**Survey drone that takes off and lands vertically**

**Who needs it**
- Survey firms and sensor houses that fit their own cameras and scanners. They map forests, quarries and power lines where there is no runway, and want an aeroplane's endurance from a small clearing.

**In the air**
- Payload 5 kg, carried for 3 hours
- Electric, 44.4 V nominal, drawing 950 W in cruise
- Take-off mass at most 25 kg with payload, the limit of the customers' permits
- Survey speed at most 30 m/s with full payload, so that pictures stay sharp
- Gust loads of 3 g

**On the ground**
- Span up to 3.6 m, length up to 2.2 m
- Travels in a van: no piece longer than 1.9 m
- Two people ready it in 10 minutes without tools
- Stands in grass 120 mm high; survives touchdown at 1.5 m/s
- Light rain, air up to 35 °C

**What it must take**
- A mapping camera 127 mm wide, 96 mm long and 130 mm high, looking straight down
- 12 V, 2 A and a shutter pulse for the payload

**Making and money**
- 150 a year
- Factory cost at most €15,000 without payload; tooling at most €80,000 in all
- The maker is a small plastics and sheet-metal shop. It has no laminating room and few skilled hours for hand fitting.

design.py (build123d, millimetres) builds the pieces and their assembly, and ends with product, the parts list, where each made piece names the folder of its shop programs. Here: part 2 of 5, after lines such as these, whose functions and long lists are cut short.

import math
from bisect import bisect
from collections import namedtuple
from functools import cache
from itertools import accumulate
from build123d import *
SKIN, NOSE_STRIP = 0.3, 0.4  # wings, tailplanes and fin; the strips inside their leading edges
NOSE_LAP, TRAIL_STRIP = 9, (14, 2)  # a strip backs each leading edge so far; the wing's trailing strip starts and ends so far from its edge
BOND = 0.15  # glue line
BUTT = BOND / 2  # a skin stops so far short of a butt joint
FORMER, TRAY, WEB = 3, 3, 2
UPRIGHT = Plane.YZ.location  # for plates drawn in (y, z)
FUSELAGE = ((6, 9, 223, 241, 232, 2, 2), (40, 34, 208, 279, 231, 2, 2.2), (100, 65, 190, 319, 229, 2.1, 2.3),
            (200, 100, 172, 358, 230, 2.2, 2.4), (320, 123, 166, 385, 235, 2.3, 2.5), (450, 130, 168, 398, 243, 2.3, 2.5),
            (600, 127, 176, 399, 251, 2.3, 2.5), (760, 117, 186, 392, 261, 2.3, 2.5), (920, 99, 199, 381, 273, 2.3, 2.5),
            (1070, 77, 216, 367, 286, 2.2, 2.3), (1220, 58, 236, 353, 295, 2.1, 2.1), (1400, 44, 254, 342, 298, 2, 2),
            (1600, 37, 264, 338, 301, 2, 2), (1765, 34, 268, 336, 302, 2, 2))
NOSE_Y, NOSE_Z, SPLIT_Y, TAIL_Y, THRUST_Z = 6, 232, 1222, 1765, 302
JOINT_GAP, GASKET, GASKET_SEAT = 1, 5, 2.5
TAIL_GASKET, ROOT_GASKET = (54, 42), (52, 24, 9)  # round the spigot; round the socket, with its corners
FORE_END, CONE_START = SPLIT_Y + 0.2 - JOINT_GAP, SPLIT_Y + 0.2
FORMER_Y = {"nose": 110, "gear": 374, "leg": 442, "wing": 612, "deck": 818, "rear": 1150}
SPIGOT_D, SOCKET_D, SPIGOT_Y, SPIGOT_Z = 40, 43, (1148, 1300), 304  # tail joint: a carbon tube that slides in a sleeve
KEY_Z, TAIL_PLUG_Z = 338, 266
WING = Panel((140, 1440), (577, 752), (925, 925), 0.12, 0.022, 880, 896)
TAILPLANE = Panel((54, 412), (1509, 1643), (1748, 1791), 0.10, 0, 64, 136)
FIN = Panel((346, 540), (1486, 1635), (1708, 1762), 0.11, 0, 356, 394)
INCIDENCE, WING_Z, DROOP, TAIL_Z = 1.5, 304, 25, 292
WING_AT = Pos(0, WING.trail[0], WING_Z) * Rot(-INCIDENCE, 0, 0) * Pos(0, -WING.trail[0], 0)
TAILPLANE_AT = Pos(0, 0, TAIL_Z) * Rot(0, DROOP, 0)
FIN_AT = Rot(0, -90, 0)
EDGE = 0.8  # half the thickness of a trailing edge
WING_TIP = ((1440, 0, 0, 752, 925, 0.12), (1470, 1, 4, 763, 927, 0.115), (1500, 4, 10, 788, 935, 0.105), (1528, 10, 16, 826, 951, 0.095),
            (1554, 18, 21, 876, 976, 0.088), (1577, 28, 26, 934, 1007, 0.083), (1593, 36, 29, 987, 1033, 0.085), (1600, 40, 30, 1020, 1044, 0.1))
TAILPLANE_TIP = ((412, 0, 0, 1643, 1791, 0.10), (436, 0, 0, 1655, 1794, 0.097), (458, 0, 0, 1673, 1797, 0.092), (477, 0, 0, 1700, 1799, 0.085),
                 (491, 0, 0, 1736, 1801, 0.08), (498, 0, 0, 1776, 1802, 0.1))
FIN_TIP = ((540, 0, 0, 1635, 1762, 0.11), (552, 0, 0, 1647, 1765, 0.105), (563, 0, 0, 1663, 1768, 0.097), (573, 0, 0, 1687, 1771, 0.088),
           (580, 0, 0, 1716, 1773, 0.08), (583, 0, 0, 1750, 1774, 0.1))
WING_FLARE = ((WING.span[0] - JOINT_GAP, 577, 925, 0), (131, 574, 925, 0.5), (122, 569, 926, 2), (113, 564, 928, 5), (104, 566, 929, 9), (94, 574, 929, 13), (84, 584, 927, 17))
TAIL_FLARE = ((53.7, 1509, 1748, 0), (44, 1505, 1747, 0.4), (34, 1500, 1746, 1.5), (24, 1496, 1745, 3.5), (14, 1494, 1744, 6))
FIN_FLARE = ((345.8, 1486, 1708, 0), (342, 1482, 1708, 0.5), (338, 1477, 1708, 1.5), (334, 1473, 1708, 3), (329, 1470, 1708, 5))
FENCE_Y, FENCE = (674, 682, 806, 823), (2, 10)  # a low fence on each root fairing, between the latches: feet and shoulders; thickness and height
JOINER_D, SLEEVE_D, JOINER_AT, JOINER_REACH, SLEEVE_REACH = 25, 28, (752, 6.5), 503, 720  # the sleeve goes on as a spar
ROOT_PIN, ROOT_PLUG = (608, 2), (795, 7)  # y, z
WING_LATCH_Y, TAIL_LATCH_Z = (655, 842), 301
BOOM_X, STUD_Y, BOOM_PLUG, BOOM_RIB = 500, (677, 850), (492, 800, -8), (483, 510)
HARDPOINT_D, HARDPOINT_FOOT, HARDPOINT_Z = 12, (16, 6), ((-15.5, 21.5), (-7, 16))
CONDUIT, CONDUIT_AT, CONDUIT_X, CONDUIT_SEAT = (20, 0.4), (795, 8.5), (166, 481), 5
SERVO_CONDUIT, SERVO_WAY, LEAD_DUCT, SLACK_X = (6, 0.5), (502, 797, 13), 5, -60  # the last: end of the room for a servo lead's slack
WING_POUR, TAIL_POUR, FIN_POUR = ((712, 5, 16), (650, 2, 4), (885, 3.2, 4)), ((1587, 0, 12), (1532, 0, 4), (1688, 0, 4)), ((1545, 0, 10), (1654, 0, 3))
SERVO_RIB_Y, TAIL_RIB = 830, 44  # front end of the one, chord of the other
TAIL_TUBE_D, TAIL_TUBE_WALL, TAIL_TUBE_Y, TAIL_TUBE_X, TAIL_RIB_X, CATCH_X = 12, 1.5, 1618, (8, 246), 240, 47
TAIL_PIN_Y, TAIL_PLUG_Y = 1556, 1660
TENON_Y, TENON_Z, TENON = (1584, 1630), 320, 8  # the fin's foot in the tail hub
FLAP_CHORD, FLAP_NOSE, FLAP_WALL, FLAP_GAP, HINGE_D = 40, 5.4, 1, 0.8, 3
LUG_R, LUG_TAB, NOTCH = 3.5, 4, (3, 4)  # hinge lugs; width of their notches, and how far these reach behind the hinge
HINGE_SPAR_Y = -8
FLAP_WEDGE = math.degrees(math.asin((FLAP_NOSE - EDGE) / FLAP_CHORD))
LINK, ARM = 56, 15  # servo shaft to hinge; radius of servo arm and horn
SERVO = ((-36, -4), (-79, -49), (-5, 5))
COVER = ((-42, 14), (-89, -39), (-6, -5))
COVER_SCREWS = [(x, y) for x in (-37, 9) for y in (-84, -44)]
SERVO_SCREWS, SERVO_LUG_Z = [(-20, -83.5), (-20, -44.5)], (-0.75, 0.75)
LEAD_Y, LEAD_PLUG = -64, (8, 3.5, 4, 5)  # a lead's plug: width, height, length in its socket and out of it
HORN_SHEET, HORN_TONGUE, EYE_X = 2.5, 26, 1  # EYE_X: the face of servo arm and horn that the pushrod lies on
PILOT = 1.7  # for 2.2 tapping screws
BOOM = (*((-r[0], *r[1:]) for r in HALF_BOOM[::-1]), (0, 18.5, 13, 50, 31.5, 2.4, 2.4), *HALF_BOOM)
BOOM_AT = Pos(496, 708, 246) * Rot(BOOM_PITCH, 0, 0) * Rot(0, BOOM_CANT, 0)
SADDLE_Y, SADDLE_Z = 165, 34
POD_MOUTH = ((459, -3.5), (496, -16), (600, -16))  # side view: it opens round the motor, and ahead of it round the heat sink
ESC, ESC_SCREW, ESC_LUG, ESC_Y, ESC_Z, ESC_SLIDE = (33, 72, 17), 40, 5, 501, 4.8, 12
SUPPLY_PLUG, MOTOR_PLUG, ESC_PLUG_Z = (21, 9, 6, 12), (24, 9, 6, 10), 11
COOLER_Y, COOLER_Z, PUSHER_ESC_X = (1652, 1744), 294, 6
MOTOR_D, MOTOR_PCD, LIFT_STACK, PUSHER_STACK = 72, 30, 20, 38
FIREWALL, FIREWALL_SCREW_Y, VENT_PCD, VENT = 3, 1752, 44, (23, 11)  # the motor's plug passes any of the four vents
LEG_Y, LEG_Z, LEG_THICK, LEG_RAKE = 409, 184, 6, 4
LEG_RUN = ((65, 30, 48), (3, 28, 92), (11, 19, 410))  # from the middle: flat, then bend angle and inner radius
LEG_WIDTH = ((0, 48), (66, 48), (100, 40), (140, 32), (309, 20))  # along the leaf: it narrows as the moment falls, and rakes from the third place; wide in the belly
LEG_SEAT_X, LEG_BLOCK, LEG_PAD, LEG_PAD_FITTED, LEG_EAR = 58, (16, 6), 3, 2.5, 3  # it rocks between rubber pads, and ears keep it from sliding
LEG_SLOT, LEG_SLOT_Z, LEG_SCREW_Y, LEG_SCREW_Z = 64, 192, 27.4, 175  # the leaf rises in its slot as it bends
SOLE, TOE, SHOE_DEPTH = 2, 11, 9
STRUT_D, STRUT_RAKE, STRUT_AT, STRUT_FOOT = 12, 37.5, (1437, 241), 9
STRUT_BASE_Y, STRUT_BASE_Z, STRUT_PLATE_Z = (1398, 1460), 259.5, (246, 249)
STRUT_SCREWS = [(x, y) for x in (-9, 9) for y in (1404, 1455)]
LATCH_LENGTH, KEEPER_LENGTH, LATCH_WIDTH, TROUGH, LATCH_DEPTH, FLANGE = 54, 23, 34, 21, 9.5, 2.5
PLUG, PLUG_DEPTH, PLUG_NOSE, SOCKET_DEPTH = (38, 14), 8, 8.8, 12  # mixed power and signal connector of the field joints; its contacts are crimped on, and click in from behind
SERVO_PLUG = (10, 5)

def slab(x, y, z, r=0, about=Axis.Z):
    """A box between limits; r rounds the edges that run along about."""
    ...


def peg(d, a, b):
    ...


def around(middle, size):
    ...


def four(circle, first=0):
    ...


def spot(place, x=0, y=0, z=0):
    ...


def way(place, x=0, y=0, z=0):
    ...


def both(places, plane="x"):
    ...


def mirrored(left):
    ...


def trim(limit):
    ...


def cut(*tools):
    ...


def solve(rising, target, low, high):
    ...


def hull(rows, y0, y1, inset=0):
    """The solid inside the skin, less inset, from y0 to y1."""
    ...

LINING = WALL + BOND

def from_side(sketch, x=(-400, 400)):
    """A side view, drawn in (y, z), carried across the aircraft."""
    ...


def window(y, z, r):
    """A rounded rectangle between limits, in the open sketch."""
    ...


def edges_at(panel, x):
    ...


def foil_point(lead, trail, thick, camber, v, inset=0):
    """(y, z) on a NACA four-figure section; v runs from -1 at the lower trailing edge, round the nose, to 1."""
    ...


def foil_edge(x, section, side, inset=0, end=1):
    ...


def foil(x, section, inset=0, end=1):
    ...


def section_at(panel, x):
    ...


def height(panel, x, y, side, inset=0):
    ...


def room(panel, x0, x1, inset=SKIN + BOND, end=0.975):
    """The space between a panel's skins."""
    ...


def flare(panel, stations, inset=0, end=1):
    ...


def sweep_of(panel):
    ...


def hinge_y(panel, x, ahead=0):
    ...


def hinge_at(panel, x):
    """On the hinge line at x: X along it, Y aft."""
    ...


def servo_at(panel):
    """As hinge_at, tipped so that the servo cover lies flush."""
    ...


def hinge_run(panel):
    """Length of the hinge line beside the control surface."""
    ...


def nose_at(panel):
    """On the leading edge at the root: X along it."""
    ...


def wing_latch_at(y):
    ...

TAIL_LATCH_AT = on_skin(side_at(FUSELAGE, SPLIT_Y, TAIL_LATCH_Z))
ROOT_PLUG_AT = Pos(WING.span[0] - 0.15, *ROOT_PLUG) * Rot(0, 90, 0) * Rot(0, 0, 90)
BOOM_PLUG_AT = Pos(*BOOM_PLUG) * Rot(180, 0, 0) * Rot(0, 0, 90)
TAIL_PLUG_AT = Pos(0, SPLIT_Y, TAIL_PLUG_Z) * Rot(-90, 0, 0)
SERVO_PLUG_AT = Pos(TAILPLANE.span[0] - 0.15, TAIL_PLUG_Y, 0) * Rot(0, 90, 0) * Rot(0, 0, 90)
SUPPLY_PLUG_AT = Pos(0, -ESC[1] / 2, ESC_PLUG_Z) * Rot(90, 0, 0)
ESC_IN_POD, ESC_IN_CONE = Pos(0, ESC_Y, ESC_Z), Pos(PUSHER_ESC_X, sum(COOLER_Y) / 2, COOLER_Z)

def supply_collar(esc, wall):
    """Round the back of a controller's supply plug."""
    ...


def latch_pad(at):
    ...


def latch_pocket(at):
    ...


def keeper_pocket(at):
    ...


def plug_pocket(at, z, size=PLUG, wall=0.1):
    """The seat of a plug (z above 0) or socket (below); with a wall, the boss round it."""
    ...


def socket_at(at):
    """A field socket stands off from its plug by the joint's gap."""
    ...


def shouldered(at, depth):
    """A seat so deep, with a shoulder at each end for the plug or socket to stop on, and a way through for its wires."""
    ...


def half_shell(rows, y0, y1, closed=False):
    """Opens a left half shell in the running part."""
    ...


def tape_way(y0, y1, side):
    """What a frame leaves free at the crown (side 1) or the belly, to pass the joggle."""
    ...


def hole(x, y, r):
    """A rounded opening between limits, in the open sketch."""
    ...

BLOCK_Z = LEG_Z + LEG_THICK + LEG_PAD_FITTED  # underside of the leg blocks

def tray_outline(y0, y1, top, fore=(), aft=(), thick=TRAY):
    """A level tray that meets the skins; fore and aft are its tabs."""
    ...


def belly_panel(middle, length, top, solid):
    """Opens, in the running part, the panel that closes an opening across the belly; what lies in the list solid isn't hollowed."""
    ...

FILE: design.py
@cache
def make_left_root_fairing():
    """In the wing's frame. Takes the sleeve, the locating pin, the socket with its gasket, and two keepers."""
    face, latches, socket = WING_FLARE[0][0], [wing_latch_at(y) for y in WING_LATCH_Y], socket_at(ROOT_PLUG_AT)
    seat = lambda wall, z: socket * slab(around(0, ROOT_GASKET[0] + 2 * wall), around(0, ROOT_GASKET[1] + 2 * wall), z, ROOT_GASKET[2] + wall)
    floor = face - GASKET_SEAT - socket.position.X
    top = lambda y, rise: (y, height(WING, WING.span[0], y, 1) + rise)
    with BuildPart() as hollow:
        add(flare(WING, WING_FLARE, 1.2, 0.96))
        trim(slab((90, face - 1.5), (500, 1000), (-60, 80)))
        cut(peg(SLEEVE_D + 5, (80, *JOINER_AT), (face, *JOINER_AT)), slab((80, face), around(JOINER_AT[0], 4), (-60, 80)), peg(11, (face - 15, *ROOT_PIN), (face, *ROOT_PIN)),
            plug_pocket(socket, (-SOCKET_DEPTH - 1.5, 1), wall=1.4), socket * slab(around(0, ROOT_GASKET[0] + 3), (-40, 40), (floor - 1.5, 1)),
            *(at * slab((-KEEPER_LENGTH - 2, 1), around(0, LATCH_WIDTH + 4), (-14, 25)) for at in latches))
    with BuildPart() as fairing:
        add(flare(WING, WING_FLARE))
        with BuildSketch(Plane.YZ.offset(face)):
            with BuildLine():
                crest, foot = (Spline([top(a + (b - a) * k / 4, rise) for k in range(5)]) for a, b, rise in ((*FENCE_Y[1:3], FENCE[1]), (*FENCE_Y[::3], -0.6)))
                for end in (0, 1):
                    Line(crest @ end, foot @ end)
            make_face()
        extrude(amount=-FENCE[0])
        cut(hollow.part, WING_AT.inverse() * hull(FUSELAGE, 530, 960, -BOND))
        cut(peg(SLEEVE_D + 0.2, (80, *JOINER_AT), (face + 1, *JOINER_AT)), peg(6.2, (face - 16, *ROOT_PIN), (face + 1, *ROOT_PIN)),
            seat(0.3, (floor, 2)), *shouldered(socket, -SOCKET_DEPTH), *(tool for at in latches for tool in keeper_pocket(at)))
    return fairing.part


def make_root_gasket():
    with BuildPart() as gasket:
        with BuildSketch():
            RectangleRounded(*ROOT_GASKET)
            Rectangle(PLUG[0] + 0.6, PLUG[1] + 0.6, mode=Mode.SUBTRACT)
        extrude(amount=GASKET)
    return gasket.part


def make_right_root_fairing():
    return mirrored(make_left_root_fairing())


# ---- tail joint
def spigot(d, y0, y1, z=SPIGOT_Z):
    return peg(d, (0, y0, z), (0, y1, z))


def make_joint_socket():
    """With the rear former it carries the sleeve; it also takes the key pin, the socket and two keepers."""
    y0, y1, socket = SPLIT_Y - KEEPER_LENGTH - 15, FORE_END, socket_at(TAIL_PLUG_AT)
    with BuildPart() as frame:
        add([slab((-80, 80), (y1 - 10, y1), (200, 400)), slab((-80, 80), (y0 + 1, y1), around(TAIL_LATCH_Z, LATCH_WIDTH + 24))])  # a collar, and doublers round the keepers' openings
        cut(hull(FUSELAGE, y0, y1 - 2, LINING + 1.5))
        add([at * slab((-KEEPER_LENGTH - 1, -1 - JOINT_GAP), around(0, LATCH_WIDTH + 3), (-14, 2)) for at in both(TAIL_LATCH_AT, "y")])
        trim(hull(FUSELAGE, y0, y1 + 2, LINING))
        add([spigot(SOCKET_D + 4, y1 - 12, y1 - 1), spigot(11, y1 - 14, y1 - 1, KEY_Z), plug_pocket(socket, (-SOCKET_DEPTH - 1.5, -1), wall=1.7)])
        cut(spigot(SOCKET_D + 0.2, y0, y1 + 1), spigot(6.2, y0, y1 + 1, KEY_Z), *shouldered(socket, -SOCKET_DEPTH))
        cut(*(tool for at in both(TAIL_LATCH_AT, "y") for tool in (*keeper_pocket(at), at * slab((-JOINT_GAP, 5), around(0, LATCH_WIDTH + 0.6), (-LATCH_DEPTH - 0.2, 0)))))
    return frame.part


def make_joint_spigot():
    """With the spigot ring it carries the tube; it also takes the gasket, the key pin, the plug and two latches."""
    y0, y1 = CONE_START, SPLIT_Y + LATCH_LENGTH + 6
    with BuildPart() as frame:
        add(slab((-80, 80), (y0, y0 + 12), (200, 400)) - hull(FUSELAGE, y0 + 2, y0 + 13, LINING + 1.5))
        add([at * slab((1, LATCH_LENGTH + 2), around(0, LATCH_WIDTH + 8), (-LATCH_DEPTH - 1.5, 2)) for at in both(TAIL_LATCH_AT, "y")])
        trim(hull(FUSELAGE, y0 - 2, y1, LINING))
        add([latch_pad(at) for at in both(TAIL_LATCH_AT, "y")])
        split(bisect_by=Plane.XZ.offset(-y0), keep=Keep.BOTTOM)
        add([spigot(SPIGOT_D + 4, y0 + 1, y0 + 14), spigot(TAIL_GASKET[0] + 4, y0 + 1, y0 + GASKET_SEAT + 2), spigot(11, y0 + 1, y0 + 18, KEY_Z), plug_pocket(TAIL_PLUG_AT, (1, PLUG_DEPTH + 1.5), wall=1.7)])
        cut(spigot(SPIGOT_D + 0.2, y0 - 1, y1), spigot(TAIL_GASKET[0] + 0.6, y0 - 1, y0 + GASKET_SEAT), spigot(6.1, y0 - 1, SPLIT_Y + 16, KEY_Z))
        cut(*shouldered(TAIL_PLUG_AT, PLUG_DEPTH), *(tool for at in both(TAIL_LATCH_AT, "y") for tool in latch_pocket(at)))
    return frame.part


def make_spigot_ring():
    """A frame in the cone, in which the tube ends; the cables pass under it."""
    y0, y1 = SPIGOT_Y[1] - 8, SPIGOT_Y[1] + 2
    with BuildPart() as frame:
        add(hull(FUSELAGE, y0, y1, LINING))
        cut(hull(FUSELAGE, y0 - 1, y1 - 2, LINING + 1.5) - spigot(SPIGOT_D + 4, y0 - 2, y1))
        cut(spigot(SPIGOT_D + 0.2, y0 - 1, SPIGOT_Y[1]), spigot(SPIGOT_D - 4, y0, y1 + 1), slab((-22, 22), (y0 - 1, y1 + 1), (259, 277), 8, Axis.Y))
        for side in (1, -1):
            cut(tape_way(y1 - 2, y1, side), slab((-17, 17), (y0 - 1, y1 - 2), sorted((SPIGOT_Z + 30 * side, SPIGOT_Z + 90 * side))))
    return frame.part


def make_joint_gasket():
    return make_tube(*TAIL_GASKET, GASKET)


# ================================================================ landing gear
LEG_AT = Pos(0, LEG_Y, LEG_Z)
STRUT_WAY = Vector(0, math.sin(math.radians(STRUT_RAKE)), -math.cos(math.radians(STRUT_RAKE)))
STRUT_BASE = Location(Plane((0, *STRUT_AT), (1, 0, 0), STRUT_WAY))  # +Z toward the foot
STRUT_END = (STRUT_AT[1] - STRUT_FOOT) / -STRUT_WAY.Z
STRUT_TOP = -46


def leg_line(along, face=0):
    """(x, z) on the leg's underside, or face above it, at a length along the flat leaf."""
    x = z = angle = 0
    for flat, turn, radius in (*LEG_RUN, (1000, 0, 1)):
        step = min(along, flat)
        x, z, along = x + step * math.cos(angle), z - step * math.sin(angle), along - step
        swing = min(along / (radius + LEG_THICK / 2), math.radians(turn))
        x, z = x + radius * (math.sin(angle + swing) - math.sin(angle)), z + radius * (math.cos(angle + swing) - math.cos(angle))
        angle, along = angle + swing, along - swing * (radius + LEG_THICK / 2)
    return x + face * math.sin(angle), z + face * math.cos(angle)


LEG_MARKS = [0, *accumulate(v for flat, turn, radius in LEG_RUN for v in (flat, math.radians(turn) * (radius + LEG_THICK / 2)))]
LEG_LENGTH = solve(lambda s: -leg_line(s)[1], LEG_Z - SOLE, 200, 400)  # of each half
EAR_X = LEG_SEAT_X - LEG_BLOCK[0] / 2
EAR = [(EAR_X - 3 * LEG_EAR, 0), (EAR_X - 2 * LEG_EAR, LEG_EAR), (EAR_X - LEG_EAR, LEG_EAR), (EAR_X, 0)]  # along the leaf, and out from its edge


def leg_width(along):
    (a, wide), (b, next_wide) = next((pair for pair in zip(LEG_WIDTH, LEG_WIDTH[1:]) if along <= pair[1][0]), LEG_WIDTH[-2:])
    return wide + (next_wide - wide) * (along - a) / (b - a)


def leg_edges(along):
    """Front and rear edge of the leaf, which rakes forward below its root."""
    return around(-max(0, along - LEG_WIDTH[2][0]) * math.tan(math.radians(LEG_RAKE)), leg_width(along))


def make_main_leg():
    marks = [*LEG_MARKS, LEG_LENGTH]
    places = sorted({-9, *(s for s, _ in LEG_WIDTH[1:-1]), *range(74, 100, 9), *range(113, 140, 13), *range(170, 290, 40), LEG_LENGTH + 6})
    corner = lambda s, face, y: (leg_line(s, face)[0], y, leg_line(s, face)[1])
    outline = [Wire.make_polygon([corner(s, face, leg_edges(s)[k]) for face, k in ((-2, 0), (-2, 1), (LEG_THICK + 2, 1), (LEG_THICK + 2, 0))]) for s in places]
    with BuildPart() as leg:
        with BuildSketch(Plane.XZ):
            with BuildLine():
                for face in (0, LEG_THICK):
                    for k, (a, b) in enumerate(zip(marks, marks[1:])):
                        ends = leg_line(a, face), leg_line(b, face)
                        ThreePointArc(ends[0], leg_line((a + b) / 2, face), ends[1]) if k % 2 else Line(*ends)
                for s in (0, LEG_LENGTH):
                    Line(leg_line(s), leg_line(s, LEG_THICK))
            make_face()
        extrude(amount=40, both=True)
        trim(Solid.make_loft(outline, ruled=True))
        with BuildSketch():
            edge = [(x, LEG_WIDTH[0][1] / 2 + y) for x, y in EAR]
            Polygon(*((x, -y) for x, y in edge), *edge[::-1], align=None)
        extrude(amount=LEG_THICK)
        mirror(about=Plane.YZ)
    return leg.part


FOOT_LEAN = 90 - sum(turn for _, turn, _ in LEG_RUN)
SHOE_AT = Pos(leg_line(LEG_LENGTH)[0], LEG_Y + sum(leg_edges(LEG_LENGTH - SHOE_DEPTH / 2)) / 2, 0)
SHOE_SOCKET = Pos(0, 0, SOLE) * Rot(0, -FOOT_LEAN, 0)  # Z up the leaf


def make_leg_shoe():
    """The out-turned toe, which slides as the leaf spreads; a piece of its own, since 7075 takes no such bend"""
    wide, wall = leg_width(LEG_LENGTH) + 1.6, 1.3
    with BuildPart() as shoe:
        add(SHOE_SOCKET * slab((-wall - BOND, LEG_THICK + wall + BOND), around(0, wide + 2 * wall), (-9, SHOE_DEPTH)))
        with BuildSketch(Plane.XZ):
            Polygon((0, 0), (LEG_THICK + TOE - 3, 0), (LEG_THICK + TOE, 1.5), (LEG_THICK + TOE, 3.5), (LEG_THICK + 3, 4), (0, 9), align=None)
        extrude(amount=wide / 2 + wall, both=True)
        split(bisect_by=Plane.XY)
        cut(SHOE_SOCKET * slab((-BOND, LEG_THICK + BOND), around(0, wide), (0, SHOE_DEPTH + 1)))
    return shoe.part


BLOCK_Y = (FORMER_Y["gear"] - LEG_Y, FORMER_Y["leg"] + FORMER - LEG_Y)
LEG_SCREWS = [(x, LEG_Y + y) for x in (-LEG_SEAT_X, LEG_SEAT_X) for y in (-LEG_SCREW_Y, LEG_SCREW_Y)]


def make_leg_block():
    """A bar over the leaf, tenoned through two formers."""
    with BuildPart() as block:
        add(slab(around(0, LEG_BLOCK[0]), BLOCK_Y, (0, LEG_BLOCK[1])))
        with Locations((0, -LEG_SCREW_Y), (0, LEG_SCREW_Y)):
            Hole(1.5)
    return block.part


def make_leg_pad():
    with BuildPart() as pad:
        with BuildSketch():
            RectangleRounded(LEG_BLOCK[0] - 2, LEG_WIDTH[0][1] - 1, 2)
        extrude(amount=LEG_PAD)
    return pad.part


def make_leg_cover():
    """Closes the belly under the leaf. Its two stirrups are screwed home on the leg blocks, which squeezes the pads."""
    seats = [around(x, LEG_BLOCK[0]) for x in (-LEG_SEAT_X, LEG_SEAT_X)]
    ribs = [slab(x, around(LEG_Y + side * (LEG_WIDTH[0][1] / 2 + 2.5), 3), (150, 200)) for x in ((-120, -LEG_SEAT_X), (LEG_SEAT_X, 120)) for side in (-1, 1)]
    with BuildPart() as cover:
        belly_panel(LEG_Y, LEG_SLOT, LEG_SLOT_Z, [*(slab(x, around(LEG_Y, 90), (150, 200)) for x in seats), *ribs])
        for x in seats:
            add(slab(x, around(LEG_Y, LEG_SLOT - 0.8), (LEG_SCREW_Z + 1, BLOCK_Z)))
            cut(slab((x[0] - 1, x[1] + 1), around(LEG_Y, LEG_WIDTH[0][1] + 0.4), (LEG_Z - LEG_PAD_FITTED, 200)))
        cut(*(slab(x, around(LEG_Y, LEG_WIDTH[0][1] - 2), (150, 200)) for x in ((-120, -80), (80, 120))))
        cut(*(peg(d, (*at, 150), (*at, z)) for at in LEG_SCREWS for d, z in ((6, LEG_SCREW_Z), (3.4, 200))))
    return cover.part


def make_strut_socket():
    y0, y1 = STRUT_BASE_Y
    with BuildPart() as socket:
        for y in (y0 + 2, y1 - 4):  # two bulkheads with a cable way, and a web between them
            add(hull(FUSELAGE, y, y + 2, LINING) - slab((-26, 26), (y0, y1), (286, 318), 10, Axis.Y) - tape_way(y, y + 2, 1))
        add(slab((-1.5, 1.5), (y0 + 3, y1 - 3), (STRUT_BASE_Z, 284)))
        add(hull(FUSELAGE, y0 - 6, y1 + 6, LINING + 0.05) & slab((-30, 30), (y0 - 5, y1 + 5), (240, STRUT_BASE_Z + 3)))
        add(slab((-12, 12), (y0 + 0.4, y1 - 0.4), (STRUT_PLATE_Z[0] - 1, STRUT_BASE_Z - 0.4), 3.2, Axis.X))
        add(STRUT_BASE * peg(STRUT_D + 5, (0, 0, STRUT_TOP - 2), (0, 0, 0)))
        split(bisect_by=Plane.XY.offset(STRUT_PLATE_Z[1]))
        cut(STRUT_BASE * peg(STRUT_D + 0.2, (0, 0, STRUT_TOP), (0, 0, 13)), *(peg(2.3, (*at, 240), (*at, STRUT_PLATE_Z[1] + 8)) for at in STRUT_SCREWS))
    return socket.part


def make_strut_base():
    """Bonded on the strut, and screwed under its socket."""
    with BuildPart() as base:
        add([slab((-12, 12), (STRUT_BASE_Y[0] + 0.4, STRUT_BASE_Y[1] - 0.4), STRUT_PLATE_Z, 3), STRUT_BASE * peg(STRUT_D + 5, (0, 0, -20), (0, 0, 10))])
        split(bisect_by=Plane.XY.offset(STRUT_PLATE_Z[1]), keep=Keep.BOTTOM)
        cut(STRUT_BASE * peg(STRUT_D + 0.2, (0, 0, -30), (0, 0, 13)), *(peg(3.2, (*at, STRUT_PLATE_Z[0] - 0.1), (*at, 250)) for at in STRUT_SCREWS))
    return base.part


# ================================================================ wings, tailplanes and fin
def plan_of(at, x, y, r):
    """A rounded rectangle of a tipped frame, seen square to the panel, in the open sketch."""
    middle, along = spot(at, sum(x) / 2, sum(y) / 2), way(at, x=1)
    with Locations((middle.X, middle.Y)):
        RectangleRounded(x[1] - x[0], y[1] - y[0], r, rotation=math.degrees(math.atan2(along.Y, along.X)))


def skin_openings(panel, side):
    """What is trimmed and punched out of a panel's skin, in plan."""
    x0, x1, ahead = panel.flap, panel.span[1] + 20, FLAP_NOSE + 1
    with BuildSketch() as plan:
        Polygon((x0, hinge_y(panel, x0, ahead)), (x1, hinge_y(panel, x1, ahead)), (x1, panel.trail[1] + 40), (x0, panel.trail[1] + 40), align=None)
        fillet(plan.vertices().sort_by_distance((x0, hinge_y(panel, x0, ahead)))[0], 1.4)
        if side < 0:
            plan_of(servo_at(panel) * Pos(0, 0, COVER[2][0]), around(sum(COVER[0]) / 2, 57), around(sum(COVER[1]) / 2, 51), 3.5)
        if panel is WING:
            with Locations(*((BOOM_X, y) for y in STUD_Y)):
                Circle((HARDPOINT_D if side > 0 else HARDPOINT_FOOT[0]) / 2 + 0.2)
            if side < 0:
                window(around(BOOM_PLUG[0], PLUG[1] + 2), around(BOOM_PLUG[1], PLUG[0] + 2), 1.6)
            else:
                for y in WING_LATCH_Y:
                    plan_of(wing_latch_at(y), (-10, LATCH_LENGTH + 0.8), around(0, LATCH_WIDTH + 1.8), 1.6)
    return plan.sketch


@cache
def panel_skin(panel, side):
    wires = []
    for x in (panel.span[0], panel.span[1] - BUTT):
        outer, inner = (foil_edge(x, section_at(panel, x), side, inset) for inset in (0, SKIN))
        wires.append(Wire([outer, Edge.make_line(outer @ 1, inner @ 1), inner, Edge.make_line(inner @ 0, outer @ 0)]))
    with BuildPart() as skin:
        add(Solid.make_loft(wires, ruled=True))
        split(bisect_by=Plane.XY.offset(side * BUTT), keep=Keep.TOP if side > 0 else Keep.BOTTOM)
        extrude(skin_openings(panel, side), amount=50, both=True, mode=Mode.SUBTRACT)
    return skin.part


def make_left_upper_wing_skin():
    return panel_skin(WING, 1)


def make_left_lower_wing_skin():
    return panel_skin(WING, -1)


def make_right_upper_wing_skin():
    return mirrored(panel_skin(WING, 1))


def make_right_lower_wing_skin():
    return mirrored(panel_skin(WING, -1))


def make_left_upper_tail_skin():
    return panel_skin(TAILPLANE, 1)


def make_left_lower_tail_skin():
    return panel_skin(TAILPLANE, -1)


def make_right_upper_tail_skin():
    return mirrored(panel_skin(TAILPLANE, 1))


def make_right_lower_tail_skin():
    return mirrored(panel_skin(TAILPLANE, -1))


def make_left_fin_skin():
    return panel_skin(FIN, -1)


def make_right_fin_skin():
    return panel_skin(FIN, 1)


def nose_edge(panel, x, inset, lap):
    """Round the nose of a section, from lap behind it on the lower side to the upper."""
    section = section_at(panel, x)
    reach = [solve(lambda v: foil_point(*section, side * v, inset)[0], section[0] + lap, 0, 1) for side in (-1, 1)]
    return Edge.make_spline([Vector(x, *foil_point(*section, reach[k > 0] * k / 8, inset)) for k in range(-8, 9)], parameters=list(range(17)))


def core_span(panel):
    """From the root rib to the tip's spigot."""
    return panel.span[0] + 10 + BOND, panel.span[1] - 10 - BOND


def nose_strip(panel):
    """Laps the seam of the leading edge from inside; X runs along that edge. The die trims its edges square."""
    wires = []
    for x in core_span(panel):
        outer, inner = nose_edge(panel, x, SKIN + BOND, NOSE_LAP - NOSE_STRIP), nose_edge(panel, x, SKIN + BOND + NOSE_STRIP, NOSE_LAP)
        ends = [Polyline(outer @ end, (x, (inner @ end).Y, (outer @ end).Z), inner @ end).edges() for end in (0, 1)]
        wires.append(nose_at(panel).inverse() * Wire([outer, *ends[1], inner, *ends[0]]))
    with BuildPart() as strip:
        add(Solid.make_loft(wires, ruled=True))
    return strip.part


def make_left_nose_strip():
    return nose_strip(WING)


def make_right_nose_strip():
    return mirrored(nose_strip(WING))


def make_tailplane_nose_strip():
    return nose_strip(TAILPLANE)


def make_fin_nose_strip():
    return nose_strip(FIN)


STRIP_FRONT = WING.trail[0] - TRAIL_STRIP[0] - BOND  # where the wing's ribs and core end


def trailing_section():
    """In (y, z): it fits between the skins from the root to the aileron."""
    corner = lambda y, side: (y, side * min(side * height(WING, x, y, side, SKIN + BOND / 2) for x in (WING.span[0], WING.flap)))
    fore, aft = (WING.trail[0] - ahead for ahead in TRAIL_STRIP)
    return [corner(fore, -1), corner(aft, -1), corner(aft, 1), corner(fore, 1)]


def make_trailing_strip():
    with BuildPart() as strip:
        with BuildSketch(Plane.YZ):
            Polygon(*trailing_section(), align=None)
        extrude(amount=(WING.flap - WING.span[0]) / 2, both=True)
    return strip.part


def behind_nose(panel, x0, x1):
    """Where foam and ribs may lie, in plan: behind the nose strip, and ahead of trailing strip and hinge spar."""
    front = lambda x: (x, edges_at(panel, x)[0] + NOSE_LAP + 0.5)
    spar = lambda x: (x, hinge_y(panel, x, WEB / 2 + BOND - HINGE_SPAR_Y))
    step = panel.flap - 10 - BOND
    rear = [spar(x0), spar(x1)] if x0 > step else [(x0, STRIP_FRONT), (x1, STRIP_FRONT)] if x1 < step else [(x0, STRIP_FRONT), (step, STRIP_FRONT), spar(step), spar(x1)]
    return Solid.extrude(Face(Wire.make_polygon([(*p, -50) for p in (front(x0), *rear, front(x1))])), (0, 0, 100))


def core(panel, x0, x1, *voids):
    """Rigid foam, poured into the closed panel while it lies in its dies; it also fills the ribs' hollows"""
    with BuildPart() as foam:
        add(room(panel, x0, x1, end=0.99))
        trim(behind_nose(panel, x0 - 1, x1 + 1))
        cut(*voids)
    return foam.part


def pour_holes(holes, x0, x1):
    return [peg(d, (x0, y, z), (x1, y, z)) for y, z, d in holes]


def slack_room(panel, wall=0):
    """Beside a servo's frame, for the slack of its lead."""
    return servo_at(panel) * slab((SLACK_X - wall, SERVO[0][0]), around(LEAD_Y, 12 + 2 * wall), (-2.5 - wall, SERVO[2][1] + 0.3 + wall))


def servo_void(panel):
    """What a servo's frame takes out of a core."""
    x, y, _ = COVER
    return [servo_at(panel) * slab((x[0] - 3 - BOND, x[1] + 3 + BOND), (y[0] - 3 - BOND, y[1] + 3 + BOND), (-30, 6.5 + BOND), 5), slack_room(panel, 1.2 + BOND)]


def lead_way(panel):
    """From where a servo's lead leaves the rib to where it enters its slack room: Z along the way, and the length."""
    start, end = Vector(SERVO_WAY if panel is WING else SERVO_PLUG_AT.position + Vector(PLUG_DEPTH, 0, 0)), spot(servo_at(panel), SLACK_X, LEAD_Y, 1.4)
    return Location(Plane(start, z_dir=end - start)), (end - start).length


def along_lead(panel, d, start, end):
    """A rod on that way; a place below zero is measured from the far end."""
    at, length = lead_way(panel)
    return at * peg(d, *((0, 0, z if z >= 0 else length + z) for z in (start, end)))


def conduit_way(d, x0, x1):
    return peg(d, (x0, *CONDUIT_AT), (x1, *CONDUIT_AT))


def terminal_room(x0, x1, wall=0):
    """Behind the root's plug, where its wires gather into the conduit."""
    return slab((x0, x1), around(ROOT_PLUG[0], PLUG[0] - 3 + 2 * wall), around(CONDUIT_AT[1], CONDUIT[0] - 2 * CONDUIT[1] + 0.4 + 2 * wall), 3 + wall, Axis.X)


@cache
def make_left_inner_core():
    x0, x1 = core_span(WING)[0], BOOM_RIB[0] - BOND
    boss = lambda d, at: peg(d + 2 * BOND, (x0 - 1, *at), (WING.span[0] + 18 + BOND, *at))
    return core(WING, x0, x1, peg(SLEEVE_D + 0.2, (x0 - 1, *JOINER_AT), (x1 + 1, *JOINER_AT)), boss(SLEEVE_D + 5, JOINER_AT), boss(11, ROOT_PIN),
                terminal_room(x0 - 1, CONDUIT_X[0] + BOND, 1.2 + BOND), conduit_way(CONDUIT[0] + 2 * BOND, x0, x1 + 1),
                *(conduit_way(CONDUIT[0] + 2.6 + 2 * BOND, *x) for x in ((x0, CONDUIT_X[0] + CONDUIT_SEAT + BOND), (CONDUIT_X[1] - CONDUIT_SEAT - BOND, x1 + 1))),
                *(wing_latch_at(y) * slab((0, LATCH_LENGTH + 2 + BOND), around(0, LATCH_WIDTH + 4 + 2 * BOND), (-LATCH_DEPTH - 1.5 - BOND, 9)) for y in WING_LATCH_Y))


@cache
def make_left_outer_core():
    x0, x1 = BOOM_RIB[1] + BOND, core_span(WING)[1]
    return core(WING, x0, x1, peg(SLEEVE_D + 0.2, (x0 - 1, *JOINER_AT), (SLEEVE_REACH + BOND, *JOINER_AT)), *servo_void(WING),
                along_lead(WING, SERVO_CONDUIT[0] + 2 * BOND, 0, -0.1), along_lead(WING, SERVO_CONDUIT[0] + 2.6 + 2 * BOND, -CONDUIT_SEAT - 1 - BOND, -0.1),
                slab(around(WING.flap - 5, 10 + 2 * BOND), (SERVO_RIB_Y, 1000), (-40, 60)))


def make_right_inner_core():
    return mirrored(make_left_inner_core())


def make_right_outer_core():
    return mirrored(make_left_outer_core())


@cache
def make_left_tail_core():
    x0, x1 = core_span(TAILPLANE)
    rod = lambda d, y, end: peg(d + 2 * BOND, (x0 - 1, y, 0), (end + BOND, y, 0))
    return core(TAILPLANE, x0, x1, rod(TAIL_TUBE_D, TAIL_TUBE_Y, TAIL_TUBE_X[1]), rod(TAIL_TUBE_D + 4, TAIL_TUBE_Y, TAILPLANE.link), rod(8, TAIL_PIN_Y, TAILPLANE.span[0] + 13),
                slab(around(TAIL_RIB_X, WEB + 2 * BOND), around(TAIL_TUBE_Y, TAIL_RIB + 2 * BOND), (-20, 20)), slab((x0 - 1, TAILPLANE.link - 37), (1671.8, 1675.2), (-5.2, 5.2)),
                *servo_void(TAILPLANE), along_lead(TAILPLANE, LEAD_DUCT + 2.4 + 2 * BOND, 0, -0.1))


def make_right_tail_core():
    return mirrored(make_left_tail_core())


def make_fin_core():
    return core(FIN, *core_span(FIN), slab((FIN.span[0], FIN.flap + 22.2), (1595.8, 1638.2), (-4.7, 4.7)), *servo_void(FIN))

def hinge_bore(panel, start, end):
    return hinge_at(panel, panel.flap) * peg(HINGE_D + 0.1, (start, 0, 0), (end, 0, 0))


@cache
def panel_tip(panel, stations, hollow):
    """A hollow tip, with a spigot that is bonded between the skins; the first hollow stations are cored. The slot that lets the powder out is taped over against the foam."""
    end = panel.span[1]

    def loft_of(rows):
        return Solid.make_loft([Pos(x, 0, rise) * Rot(0, -lean, 0) * foil(0, (lead, trail, thick, panel.camber * (1 - lean / 40))) for x, rise, lean, lead, trail, thick in rows])
    core = [(x + 1.5 * (x == end), rise, lean, lead + 6, trail - 18, (thick * (trail - lead) - 2.6) / (trail - lead - 24)) for x, rise, lean, lead, trail, thick in stations[:hollow]]
    fore = slab((0, 2000), (0, hinge_y(panel, end - 10, 11)), (-50, 90))
    with BuildPart() as tip:
        add(loft_of(stations))
        cut(loft_of(core) - hinge_at(panel, end) * peg(HINGE_D + 4, (-3, 0, 0), (11, 0, 0)))
        add(room(panel, end - 10, end + 1) & fore)
        cut(room(panel, end - 11, end, SKIN + BOND + 1.2, 0.95) & slab((0, 2000), (0, hinge_y(panel, end - 10, 13)), (-50, 90)))
        cut(slab((end - 1, end + 3), (panel.lead[1] + 18, hinge_y(panel, end, 22)), around(panel.camber * 150, 6), 2.5, Axis.X))
        cut(hinge_bore(panel, hinge_run(panel) - 3, hinge_run(panel) + 9))
    return tip.part


def make_left_wing_tip():
    return panel_tip(WING, WING_TIP, 5)


def make_right_wing_tip():
    return mirrored(make_left_wing_tip())


def make_tailplane_tip():
    return panel_tip(TAILPLANE, TAILPLANE_TIP, 4)


def make_fin_tip():
    return panel_tip(FIN, FIN_TIP, 3)


def servo_bay(panel):
    """Adds the servo's frame to the running part: a seat for the cover, and room for the pocket and its pilot holes."""
    at, (x, y, z) = servo_at(panel), COVER
    add((at * slab((x[0] - 3, x[1] + 3), (y[0] - 3, y[1] + 3), (-12, 6.5), 5)) & room(panel, panel.link - 50, panel.link + 50, SKIN + BOND + 0.02))
    add(slack_room(panel, 1.2))
    add(at * slab((x[0] + 0.2, x[1] - 0.2), (y[0] + 0.2, y[1] - 0.2), (z[1], 0), 3))


FIN_LEAD = (LEAD_Y, 4)  # (y, z) where the rudder's lead leaves its servo, to run down the fin's tenon


def servo_pocket(panel):
    at, (x, y, z) = servo_at(panel), COVER
    cut(at * slab((x[0] - 0.3, x[1] + 0.3), (y[0] - 0.3, y[1] + 0.3), (-20, z[1]), 3.3),
        at * slab(*((a - 0.3, b + 0.3) for a, b in SERVO[:2]), (-20, SERVO[2][1] + 0.3)),
        at * slab((SERVO[0][1] - 1, 6), (-LINK - 10, -LINK + 7), (-20, SERVO[2][1] + 0.3)),
        at * slab(around(SERVO_SCREWS[0][0], 8.6), around(LEAD_Y, 46.6), (-20, SERVO_LUG_Z[1])),
        at * slab((x[0] - 0.3, SERVO[0][0]), around(LEAD_Y, 12), (-20, SERVO[2][1] + 0.3)), slack_room(panel),
        at * peg(4.4, (-95, *FIN_LEAD), (SLACK_X + 1, *FIN_LEAD)) if panel is FIN else along_lead(panel, LEAD_DUCT, 0 if panel is TAILPLANE else -10, lead_way(panel)[1] + 2),
        *(at * peg(PILOT, (*screw, -8), (*screw, 3)) for screw in COVER_SCREWS), *(at * peg(PILOT, (*screw, -8), (*screw, 8)) for screw in SERVO_SCREWS),
        hinge_at(panel, panel.flap) * slab((spar_ends(panel)[0] - BOND, 20), around(HINGE_SPAR_Y, WEB + 2 * BOND), (-20, 20)))


@cache
def make_left_root_rib():
    x0, latches = WING.span[0], [wing_latch_at(y) for y in WING_LATCH_Y]
    with BuildPart() as rib:
        add(slab((x0, x0 + 10), (500, STRIP_FRONT), (-40, 60)))
        cut(room(WING, x0 + 2, x0 + 11, SKIN + 1.6, 0.95))
        add([peg(SLEEVE_D + 5, (x0, *JOINER_AT), (x0 + 18, *JOINER_AT)), peg(11, (x0, *ROOT_PIN), (x0 + 18, *ROOT_PIN))])
        add([plug_pocket(ROOT_PLUG_AT, (1, PLUG_DEPTH + 1.5), wall=1.4), terminal_room(x0 + PLUG_DEPTH - 1.5, CONDUIT_X[0], 1.2), conduit_way(CONDUIT[0] + 2.6, CONDUIT_X[0] - 1, CONDUIT_X[0] + CONDUIT_SEAT)])
        add([at * slab((1, LATCH_LENGTH + 2), around(0, LATCH_WIDTH + 4), (-LATCH_DEPTH - 1.5, 2)) for at in latches])
        trim(room(WING, x0 - 1, x0 + 70))
        add([latch_pad(at) for at in latches])
        cut(peg(SLEEVE_D + 0.2, (x0 - 1, *JOINER_AT), (x0 + 19, *JOINER_AT)), peg(6.1, (x0 - 1, *ROOT_PIN), (x0 + 16, *ROOT_PIN)),
            plug_pocket(ROOT_PLUG_AT, (-1, PLUG_DEPTH)), *(tool for at in latches for tool in latch_pocket(at)), *pour_holes(WING_POUR, x0 - 1, x0 + 3))
        cut(terminal_room(ROOT_PLUG_AT.position.X + PLUG_DEPTH, CONDUIT_X[0] - 1.2), conduit_way(CONDUIT[0] - 2 * CONDUIT[1], CONDUIT_X[0] - 2, CONDUIT_X[0] + 1), conduit_way(CONDUIT[0] + 0.2, CONDUIT_X[0], CONDUIT_X[1]))
    return rib.part


def make_right_root_rib():
    return mirrored(make_left_root_rib())


def web_heights(panel, x, y, thick):
    """Lower and upper edge of a web that stands between the skins."""
    return [pick(height(panel, x, y + d, side, SKIN + BOND) for d in (-thick / 2, thick / 2)) for side, pick in ((-1, max), (1, min))]


@cache
def make_left_boom_rib():
    """A flanged web from nose strip to trailing strip, with bosses for sleeve, hardpoints, conduits and socket, and a room behind the socket for its terminals."""
    (x0, x1), (plug_x, plug_y, plug_z), socket = BOOM_RIB, BOOM_PLUG, socket_at(BOOM_PLUG_AT)
    with BuildPart() as hollow:
        add(room(WING, x0 - 1, x1 + 1, SKIN + BOND + 1.2, 0.95))
        cut(slab(around(BOOM_X, 3), (500, 1000), (-40, 60)), peg(SLEEVE_D + 4, (x0 - 2, *JOINER_AT), (x1 + 2, *JOINER_AT)), along_lead(WING, SERVO_CONDUIT[0] + 2.6, 0, 7),
            slab((x0 - 2, BOOM_X + 2), around(plug_y, PLUG[0] + 4), (-40, 60)), *(peg(HARDPOINT_FOOT[0] + 3, (BOOM_X, y, -40), (BOOM_X, y, 60)) for y in STUD_Y))
    with BuildPart() as rib:
        add(room(WING, x0, x1, end=0.99))
        trim(behind_nose(WING, x0 - 1, x1 + 1))
        add(conduit_way(CONDUIT[0] + 2.6, CONDUIT_X[1] - CONDUIT_SEAT, x0 + 1))
        cut(hollow.part - conduit_way(CONDUIT[0] + 2.6, x0 - 2, x0), peg(SLEEVE_D + 0.2, (x0 - 1, *JOINER_AT), (x1 + 1, *JOINER_AT)), plug_pocket(socket, (-SOCKET_DEPTH, 5)), *pour_holes(WING_POUR, BOOM_X - 3, BOOM_X + 3))
        cut(slab((x0 + 1.2, plug_x + PLUG[1] / 2), around(plug_y, PLUG[0] - 3), (socket.position.Z + SOCKET_DEPTH, 17.5)), conduit_way(CONDUIT[0] + 0.2, CONDUIT_X[0], CONDUIT_X[1]),
            conduit_way(CONDUIT[0] - 2 * CONDUIT[1], CONDUIT_X[1] - 1, x0), conduit_way(CONDUIT[0] - 2 * CONDUIT[1], x0 - 1, x0 + 2) & slab((x0 - 2, x0 + 3), (500, 1000), (socket.position.Z + SOCKET_DEPTH, 17.5)),
            lead_way(WING)[0] * peg(LEAD_DUCT, (0, 0, -5), (0, 0, 1)), along_lead(WING, SERVO_CONDUIT[0] + 0.2, 0, 10))
        for y, z in zip(STUD_Y, HARDPOINT_Z):
            cut(peg(HARDPOINT_D + 0.15, (BOOM_X, y, -40), (BOOM_X, y, 60)), peg(HARDPOINT_FOOT[0] + 0.3, (BOOM_X, y, -40), (BOOM_X, y, z[0] + HARDPOINT_FOOT[1])))
    return rib.part


def make_sleeve_stop():
    """A plug of sponge, bonded in the wing's sleeve: it keeps the joiner in the middle, and gives when the wing is pushed home."""
    return make_tube(JOINER_D - 0.1, 0, GASKET)


def make_right_boom_rib():
    return mirrored(make_left_boom_rib())


@cache
def make_left_servo_rib():
    x0, x1 = WING.flap - 10, WING.flap
    with BuildPart() as rib:
        add(room(WING, x0, x1) & slab((x0 - 1, x1 + 1), (SERVO_RIB_Y + BOND, STRIP_FRONT), (-40, 60)))
        servo_bay(WING)
        add(along_lead(WING, SERVO_CONDUIT[0] + 2.6, -CONDUIT_SEAT - 1, -0.1))
        servo_pocket(WING)
        cut(hinge_bore(WING, -12, 1), along_lead(WING, SERVO_CONDUIT[0] + 0.2, -10, -1.5))
    return rib.part


def make_right_servo_rib():
    return mirrored(make_left_servo_rib())


def make_tailplane_rib():
    """Drawn in (y, z); carries the end of the tube between the skins."""
    places = [TAIL_TUBE_Y + TAIL_RIB * (k / 6 - 0.5) for k in range(7)]
    upper = [(y, min(height(TAILPLANE, TAIL_RIB_X + d, y, 1, SKIN + BOND) for d in (-WEB / 2, WEB / 2))) for y in places]
    with BuildPart() as rib:
        with BuildSketch():
            with BuildLine():
                rims = Spline(upper), Spline([(y, -z) for y, z in upper])
                for end in (0, 1):
                    Line(rims[0] @ end, rims[1] @ end)
            make_face()
            with Locations((TAIL_TUBE_Y, 0)):
                Circle(TAIL_TUBE_D / 2 + 0.1, mode=Mode.SUBTRACT)
        extrude(amount=WEB / 2, both=True)
    return rib.part


def spar_ends(panel):
    """Along the hinge: a hinge spar runs from its notch in the rib to the tip."""
    lean = math.tan(math.radians(sweep_of(panel)))
    return -4 - 7 * lean, hinge_run(panel) - 9 * lean - BOND


def hinge_spar_at(panel):
    return Pos(0, 0, -hinge_at(panel, panel.flap).position.Z) * hinge_at(panel, panel.flap) * Pos(0, HINGE_SPAR_Y, 0) * Rot(90, 0, 0)


def lug_places(panel):
    """Along the hinge: the lugs part it evenly into bays of 200 at most."""
    bays = math.ceil(hinge_run(panel) / 200)
    return [round(hinge_run(panel) * k / bays) for k in range(1, bays)]


def lugs_at(panel):
    return [hinge_at(panel, panel.flap) * Pos(x, 0, 0) * UPRIGHT for x in lug_places(panel)]


def make_hinge_lug():
    """Drawn in (chord, thickness) about the hinge: an eye for the rod, and a tab through the spar."""
    shoulder = HINGE_SPAR_Y + WEB / 2 + 0.1
    with BuildPart() as lug:
        with BuildSketch():
            Circle(LUG_R)
            Rectangle(-shoulder, 2 * LUG_R, align=(Align.MAX, Align.CENTER))
            Rectangle(WEB / 2 - HINGE_SPAR_Y, LUG_TAB, align=(Align.MAX, Align.CENTER))
            Circle(HINGE_D / 2 + 0.1, mode=Mode.SUBTRACT)
        extrude(amount=WEB / 2, both=True)
    return lug.part


def hinge_spar(panel):
    """Closes the panel in front of its control surface; drawn in (span, height)."""
    ends = spar_ends(panel)
    (a, b), (c, d) = (web_heights(panel, p.X, p.Y, WEB) for p in (spot(hinge_spar_at(panel), s) for s in ends))
    with BuildPart() as web:
        with BuildSketch():
            Polygon((ends[0], a), (ends[1], c), (ends[1], d), (ends[0], b), align=None)
            for x in lug_places(panel):
                with Locations((x, hinge_at(panel, panel.flap).position.Z)):
                    Rectangle(WEB + 0.2, LUG_TAB + 0.2, mode=Mode.SUBTRACT)
        extrude(amount=WEB / 2, both=True)
    return web.part


def make_aileron_spar():
    return hinge_spar(WING)


def make_elevator_spar():
    return hinge_spar(TAILPLANE)


def make_rudder_spar():
    return hinge_spar(FIN)


def flap_hollow(y):
    """Half the height inside a control surface, so far behind its hinge."""
    return (FLAP_NOSE - FLAP_WALL - y * math.sin(math.radians(FLAP_WEDGE))) / math.cos(math.radians(FLAP_WEDGE))


def flap_section():
    """One extruded section for all five control surfaces, in (chord, thickness): a round nose and a wedge, both hollow, with a web that carries the hinge rod's tube."""
    wedge = math.radians(FLAP_WEDGE)
    with BuildSketch() as section:
        with BuildLine():
            shoulder = (FLAP_NOSE * math.sin(wedge), FLAP_NOSE * math.cos(wedge))
            ThreePointArc(shoulder, (-FLAP_NOSE, 0), (shoulder[0], -shoulder[1]))
            Polyline(shoulder, (FLAP_CHORD, EDGE), (FLAP_CHORD, -EDGE), (shoulder[0], -shoulder[1]))
        make_face()
        Polygon((0, -flap_hollow(0)), (31, -flap_hollow(31)), (31, flap_hollow(31)), (0, flap_hollow(0)), align=None, mode=Mode.SUBTRACT)
        Circle(FLAP_NOSE - FLAP_WALL, mode=Mode.SUBTRACT)
        Rectangle(FLAP_WALL, 2 * FLAP_NOSE - FLAP_WALL)
        Circle(HINGE_D / 2 + 0.15 + FLAP_WALL)
        Circle(HINGE_D / 2 + 0.15, mode=Mode.SUBTRACT)
    return section.sketch


def notch_places(panel):
    """Along the hinge: the horn's notch, then the lugs'."""
    return [(panel.link - panel.flap) / math.cos(math.radians(sweep_of(panel))) + EYE_X - HORN_SHEET / 2, *lug_places(panel)]


def flap(panel):
    """Along its hinge, with ends that are sawn parallel to the airflow."""
    with BuildPart() as surface_:
        extrude(Plane.YZ.offset(-20) * flap_section(), amount=hinge_run(panel) + 40)
        trim(Rot(0, 0, -sweep_of(panel)) * slab((FLAP_GAP, panel.span[1] - panel.flap - FLAP_GAP), (-200, 400), (-20, 20)))
        cut(*(slab(around(x, NOTCH[0]), (-10, NOTCH[1]), (-10, 10)) for x in notch_places(panel)))
    return surface_.part


def make_aileron():
    return flap(WING)


def make_elevator():
    return flap(TAILPLANE)


def make_rudder():
    return flap(FIN)


def make_horn():
    """Drawn in (chord, thickness) about the hinge. It lies in a notch, on the hinge rod, and its tongue is bonded in the surface's hollow"""
    back = NOTCH[1] - 0.2
    root, tip = flap_hollow(back) - 0.1, flap_hollow(HORN_TONGUE) - 0.1
    with BuildPart() as horn:
        with BuildSketch():
            Polygon((0, root), (back, root), (HORN_TONGUE, tip), (HORN_TONGUE, -tip), (back, -root), (back, -ARM), (-2, -ARM), (-2, 0), align=None)
            Circle(root)
            with Locations((0, -ARM)):
                Circle(back)
                Circle(1, mode=Mode.SUBTRACT)
            Circle(HINGE_D / 2 + 0.15, mode=Mode.SUBTRACT)
        extrude(amount=HORN_SHEET / 2, both=True)
    return horn.part


def make_servo_cover():
    with BuildPart() as cover:
        with BuildSketch():
            window(*COVER[:2], 3)
            hole((-2.2, 2.2), around(-LINK, 19), 1.5)
            with Locations(*COVER_SCREWS):
                Circle(1.25, mode=Mode.SUBTRACT)
        extrude(amount=0.5, both=True)
    return cover.part


def hardpoint(z):
    """A bush through the boom rib, with a shoulder that takes the boom's lift."""
    (foot, step), r, top = HARDPOINT_FOOT, HARDPOINT_D / 2, z[1] - z[0]
    with BuildPart() as bush:
        with BuildSketch(Plane.XZ):
            Polygon((2.75, 0), (foot / 2 - 0.5, 0), (foot / 2, 0.5), (foot / 2, step), (r, step), (r, top - 0.5), (r - 0.5, top), (2.75, top), align=None)
        revolve(axis=Axis.Z)
    return bush.part


def make_front_hardpoint():
    return hardpoint(HARDPOINT_Z[0])


def make_rear_hardpoint():
    return hardpoint(HARDPOINT_Z[1])


NUT_D, NUT_NECK, NUT_FLANGE, NUT_HEIGHT = 16, 12, (18, 2), (5, 12)


def make_thumb_nut():
    with BuildPart() as nut:
        with BuildSketch(Plane.XZ):
            r, (neck, top) = NUT_D / 2, NUT_HEIGHT
            Polygon((2.5, 0), (NUT_FLANGE[0] / 2, 0), (NUT_FLANGE[0] / 2, NUT_FLANGE[1]), (NUT_NECK / 2, NUT_FLANGE[1]), (NUT_NECK / 2, neck),
                    (r, neck), (r, top - 0.8), (r - 0.8, top), (2.5, top), align=None)
        revolve(axis=Axis.Z)
    return nut.part


# ---- tail
@cache
def make_left_tail_root():
    """Root rib and servo frame of a tailplane."""
    x0, x1 = TAILPLANE.span[0], TAILPLANE.flap
    with BuildPart() as rib:
        add(room(TAILPLANE, x0, x1) - (room(TAILPLANE, x0 + 2, x1 + 1, SKIN + 1.6, 0.9) & slab((0, 500), (1500, 1696), (-20, 20))))
        add([peg(TAIL_TUBE_D + 4, (x0, TAIL_TUBE_Y, 0), (TAILPLANE.link, TAIL_TUBE_Y, 0)), peg(8, (x0, TAIL_PIN_Y, 0), (x0 + 13, TAIL_PIN_Y, 0))])
        add([plug_pocket(SERVO_PLUG_AT, (1, PLUG_DEPTH + 2), SERVO_PLUG, 1.7), slab((x0 + 1, TAILPLANE.link - 38), (1672, 1675), (-5, 5)), along_lead(TAILPLANE, LEAD_DUCT + 2.4, 0, -0.1)])
        servo_bay(TAILPLANE)
        servo_pocket(TAILPLANE)
        cut(peg(TAIL_TUBE_D + 0.15, (x0 - 1, TAIL_TUBE_Y, 0), (200, TAIL_TUBE_Y, 0)), peg(4.1, (x0 - 1, TAIL_PIN_Y, 0), (x0 + 11, TAIL_PIN_Y, 0)),
            plug_pocket(SERVO_PLUG_AT, (-1, PLUG_DEPTH + 0.8), SERVO_PLUG), hinge_bore(TAILPLANE, -14, 2), *pour_holes(TAIL_POUR, x0 - 1, x0 + 3))
    return rib.part


def make_right_tail_root():
    return mirrored(make_left_tail_root())


CATCH, CATCH_Z = 20, round(height(TAILPLANE, CATCH_X, TAIL_TUBE_Y, 1)) - 0.5  # length and seat of the screw that pins the tube


@cache
def make_left_tail_fairing():
    face = TAIL_FLARE[0][0]
    with BuildPart() as hollow:
        add(flare(TAILPLANE, TAIL_FLARE, 1.5, 0.93))
        trim(slab((16, face - 2), (1400, 1800), (-40, 40)))
        cut(slab((0, 60), around(TAIL_TUBE_Y, TAIL_TUBE_D + 6), (-40, 40)), peg(8, (face - 10, TAIL_PIN_Y, 0), (face, TAIL_PIN_Y, 0)),
            plug_pocket(SERVO_PLUG_AT, (-SOCKET_DEPTH + 2, 1), SERVO_PLUG, 1.7))
    with BuildPart() as fairing:
        add(flare(TAILPLANE, TAIL_FLARE))
        cut(hollow.part, TAILPLANE_AT.inverse() * hull(FUSELAGE, 1470, 1760, -BOND))
        cut(peg(TAIL_TUBE_D + 0.2, (0, TAIL_TUBE_Y, 0), (60, TAIL_TUBE_Y, 0)), peg(4.2, (face - 11, TAIL_PIN_Y, 0), (60, TAIL_PIN_Y, 0)),
            plug_pocket(SERVO_PLUG_AT, (-SOCKET_DEPTH, 1), SERVO_PLUG),
            peg(3.4, (CATCH_X, TAIL_TUBE_Y, CATCH_Z - CATCH - 1), (CATCH_X, TAIL_TUBE_Y, 20)), peg(7, (CATCH_X, TAIL_TUBE_Y, CATCH_Z), (CATCH_X, TAIL_TUBE_Y, 20)))
    return fairing.part


def make_right_tail_fairing():
    return mirrored(make_left_tail_fairing())


def make_tailplane_tube():
    with BuildPart() as tube:
        with BuildSketch(Plane.YZ.offset(TAIL_TUBE_X[0])):
            Circle(TAIL_TUBE_D / 2)
            Circle(TAIL_TUBE_D / 2 - TAIL_TUBE_WALL, mode=Mode.SUBTRACT)
        extrude(amount=TAIL_TUBE_X[1] - TAIL_TUBE_X[0])
        cut(peg(3, (CATCH_X, 0, -TAIL_TUBE_D), (CATCH_X, 0, TAIL_TUBE_D)))
    return tube.part


def make_fin_root():
    """Fairing, root rib, servo frame and tenon of the fin."""
    x0, x1 = FIN.span[0], FIN.flap
    with BuildPart() as root:
        add(flare(FIN, FIN_FLARE))
        cut(FIN_AT.inverse() * hull(FUSELAGE, 1450, 1730, -BOND))
        add(room(FIN, x0 - 1, x1))
        cut(room(FIN, x0 - 3, x1 + 1, SKIN + 1.8, 0.9) & slab((0, 500), (1500, TENON_Y[0] - 3), (-20, 20)))
        add([slab((TENON_Z, x0), TENON_Y, around(0, TENON)), slab((x1 - 2, x1 + 22), (1596, 1638), (-4.5, 4.5))])
        servo_bay(FIN)
        servo_pocket(FIN)
        cut(hinge_bore(FIN, -40, 3), *pour_holes(FIN_POUR, TENON_Z, x1 + 1))
    return root.part


def make_tail_hub():
    """A three-armed frame in the cone, for both tailplane tubes and the fin's tenon; a bracket holds the plug onto which the pusher's controller slides."""
    y0, y1 = TENON_Y[0] - 3, TENON_Y[1] + 3
    with BuildPart() as hub:
        add(slab((-7, 7), (y0, y1), (TENON_Z, 350)))
        add(slab((-7, 7), around(TAIL_TUBE_Y, 20), (TAIL_Z - 6, TENON_Z + 1)))
        add([at * slab((0, 50), around(TAIL_TUBE_Y, TAIL_TUBE_D + 6), around(0, TAIL_TUBE_D + 5)) for at in both(TAILPLANE_AT, "z")])
        trim(hull(FUSELAGE, y0 - 2, y1 + 2, LINING))
        plug = spot(ESC_IN_CONE * SUPPLY_PLUG_AT, z=SUPPLY_PLUG[3])
        add([slab((plug.X - 2, plug.X + 3), (TAIL_TUBE_Y, plug.Y), around(plug.Z, SUPPLY_PLUG[1] + 2.6)), supply_collar(ESC_IN_CONE, 1.3)])
        cut(supply_collar(ESC_IN_CONE, 0.1))
        cut(slab(around(0, TENON + 0.3), (TENON_Y[0] - 0.15, TENON_Y[1] + 0.15), (TENON_Z - 0.1, 360)),
            *(at * peg(TAIL_TUBE_D + 0.2, (TAIL_TUBE_X[0] - 0.5, TAIL_TUBE_Y, 0), (60, TAIL_TUBE_Y, 0)) for at in both(TAILPLANE_AT, "z")))
    return hub.part


def make_cooling_plate():
    with BuildPart() as plate:
        with BuildSketch():
            tray_outline(*COOLER_Y, COOLER_Z, thick=WEB)
            hole((-27.5, PUSHER_ESC_X - 7), around(COOLER_Y[1], 28), 3)  # the motor's leads loop through it
            with Locations((PUSHER_ESC_X, sum(COOLER_Y) / 2)), GridLocations(1, 2 * ESC_SCREW, 1, 2):
                Circle(1.7, mode=Mode.SUBTRACT)
        extrude(amount=WEB)
    return plate.part


PUSHER_AT = Pos(0, TAIL_Y + FIREWALL, THRUST_Z) * Rot(90, 0, 0)
FIREWALL_D, FIREWALL_SPIGOT, FIREWALL_BORE, FIREWALL_LENGTH = 68, 65.2, 57, 22
MOTOR_SCREWS = four(MOTOR_PCD, 45)
FIREWALL_TAPS = both([Location(Plane((0, FIREWALL_SCREW_Y, THRUST_Z), (0, 1, 0), (1, 0, side))) * Pos(0, 0, FIREWALL_SPIGOT / 2) for side in (1, -1)], "y")


def firewall_vents():
    with BuildSketch() as vents:
        with PolarLocations(VENT_PCD / 2, 4):
            SlotOverall(*VENT, rotation=90)
    return vents.sketch


def make_firewall():
    """On the pusher's base, with Z into the cone."""
    with BuildPart() as wall:
        with BuildSketch(Plane.XZ):
            r, end = FIREWALL_SPIGOT / 2, FIREWALL_LENGTH
            Polygon((6, 0), (FIREWALL_D / 2, 0), (FIREWALL_D / 2, FIREWALL), (r, FIREWALL), (r, end - 0.8), (r - 0.8, end),
                    (FIREWALL_BORE / 2, end), (FIREWALL_BORE / 2, FIREWALL), (6, FIREWALL), align=None)
        revolve(axis=Axis.Z)
        with Locations(*MOTOR_SCREWS):
            Cylinder(2.25, 4 * FIREWALL, mode=Mode.SUBTRACT)
        extrude(firewall_vents(), amount=FIREWALL, mode=Mode.SUBTRACT)
        cut(*(PUSHER_AT.inverse() * at * peg(3, (0, 0, 1), (0, 0, -6)) for at in FIREWALL_TAPS))
    return wall.part


SPINNER = ((13, 0), (13, 5), (10.3, 17), (3, 28))  # radius, length: a rim, then an arc to the tip
SPINNER_HOLE = (14, 18)  # depth of the M8 thread and of its core hole
TOMMY_Z, TOMMY_DEPTH = 3, 5


def spinner_arc():
    return Edge.make_three_point_arc(*SPINNER[1:])


def make_spinner_nut():
    with BuildPart() as nut:
        with BuildSketch(Plane.XZ):
            with BuildLine():
                add(spinner_arc())
                full, core = SPINNER_HOLE
                Polyline(SPINNER[3], (0, SPINNER[3][1]), (0, core + 2), (3.4, core), (3.4, full), (4, full), (4, 0), SPINNER[0], SPINNER[1])
            make_face()
        revolve(axis=Axis.Z)
        cut(*(peg(3, (side * (SPINNER[0][0] - TOMMY_DEPTH), 0, TOMMY_Z), (side * 15, 0, TOMMY_Z)) for side in (1, -1)))  # for a hook spanner
    return nut.part


# ================================================================ booms
def boom_openings():
    with BuildSketch() as view:
        window((-SADDLE_Y, SADDLE_Y), (SADDLE_Z, 80), 3.2)
        with BuildSketch() as mouth:
            Polygon((POD_MOUTH[-1][0], -60), *POD_MOUTH[::-1], (POD_MOUTH[0][0], -60), align=None)
            fillet(mouth.vertices(), 5.5)
        mirror(about=Plane.YZ)
    return view.sketch


def make_boom_shell():
    """Alike fore and aft, so that one half serves all four sides."""
    with BuildPart() as shell:
        half_shell(BOOM, BOOM[0][0], BOOM[-1][0], closed=True)
        cut(from_side(boom_openings()))
    return shell.part


WING_IN_BOOM = BOOM_AT.inverse() * WING_AT
STUD_AT = [WING_IN_BOOM * Pos(BOOM_X, y, z[0]) for y, z in zip(STUD_Y, HARDPOINT_Z)]
KEEL_PIN_Y = [round(at.position.Y) for at in STUD_AT]
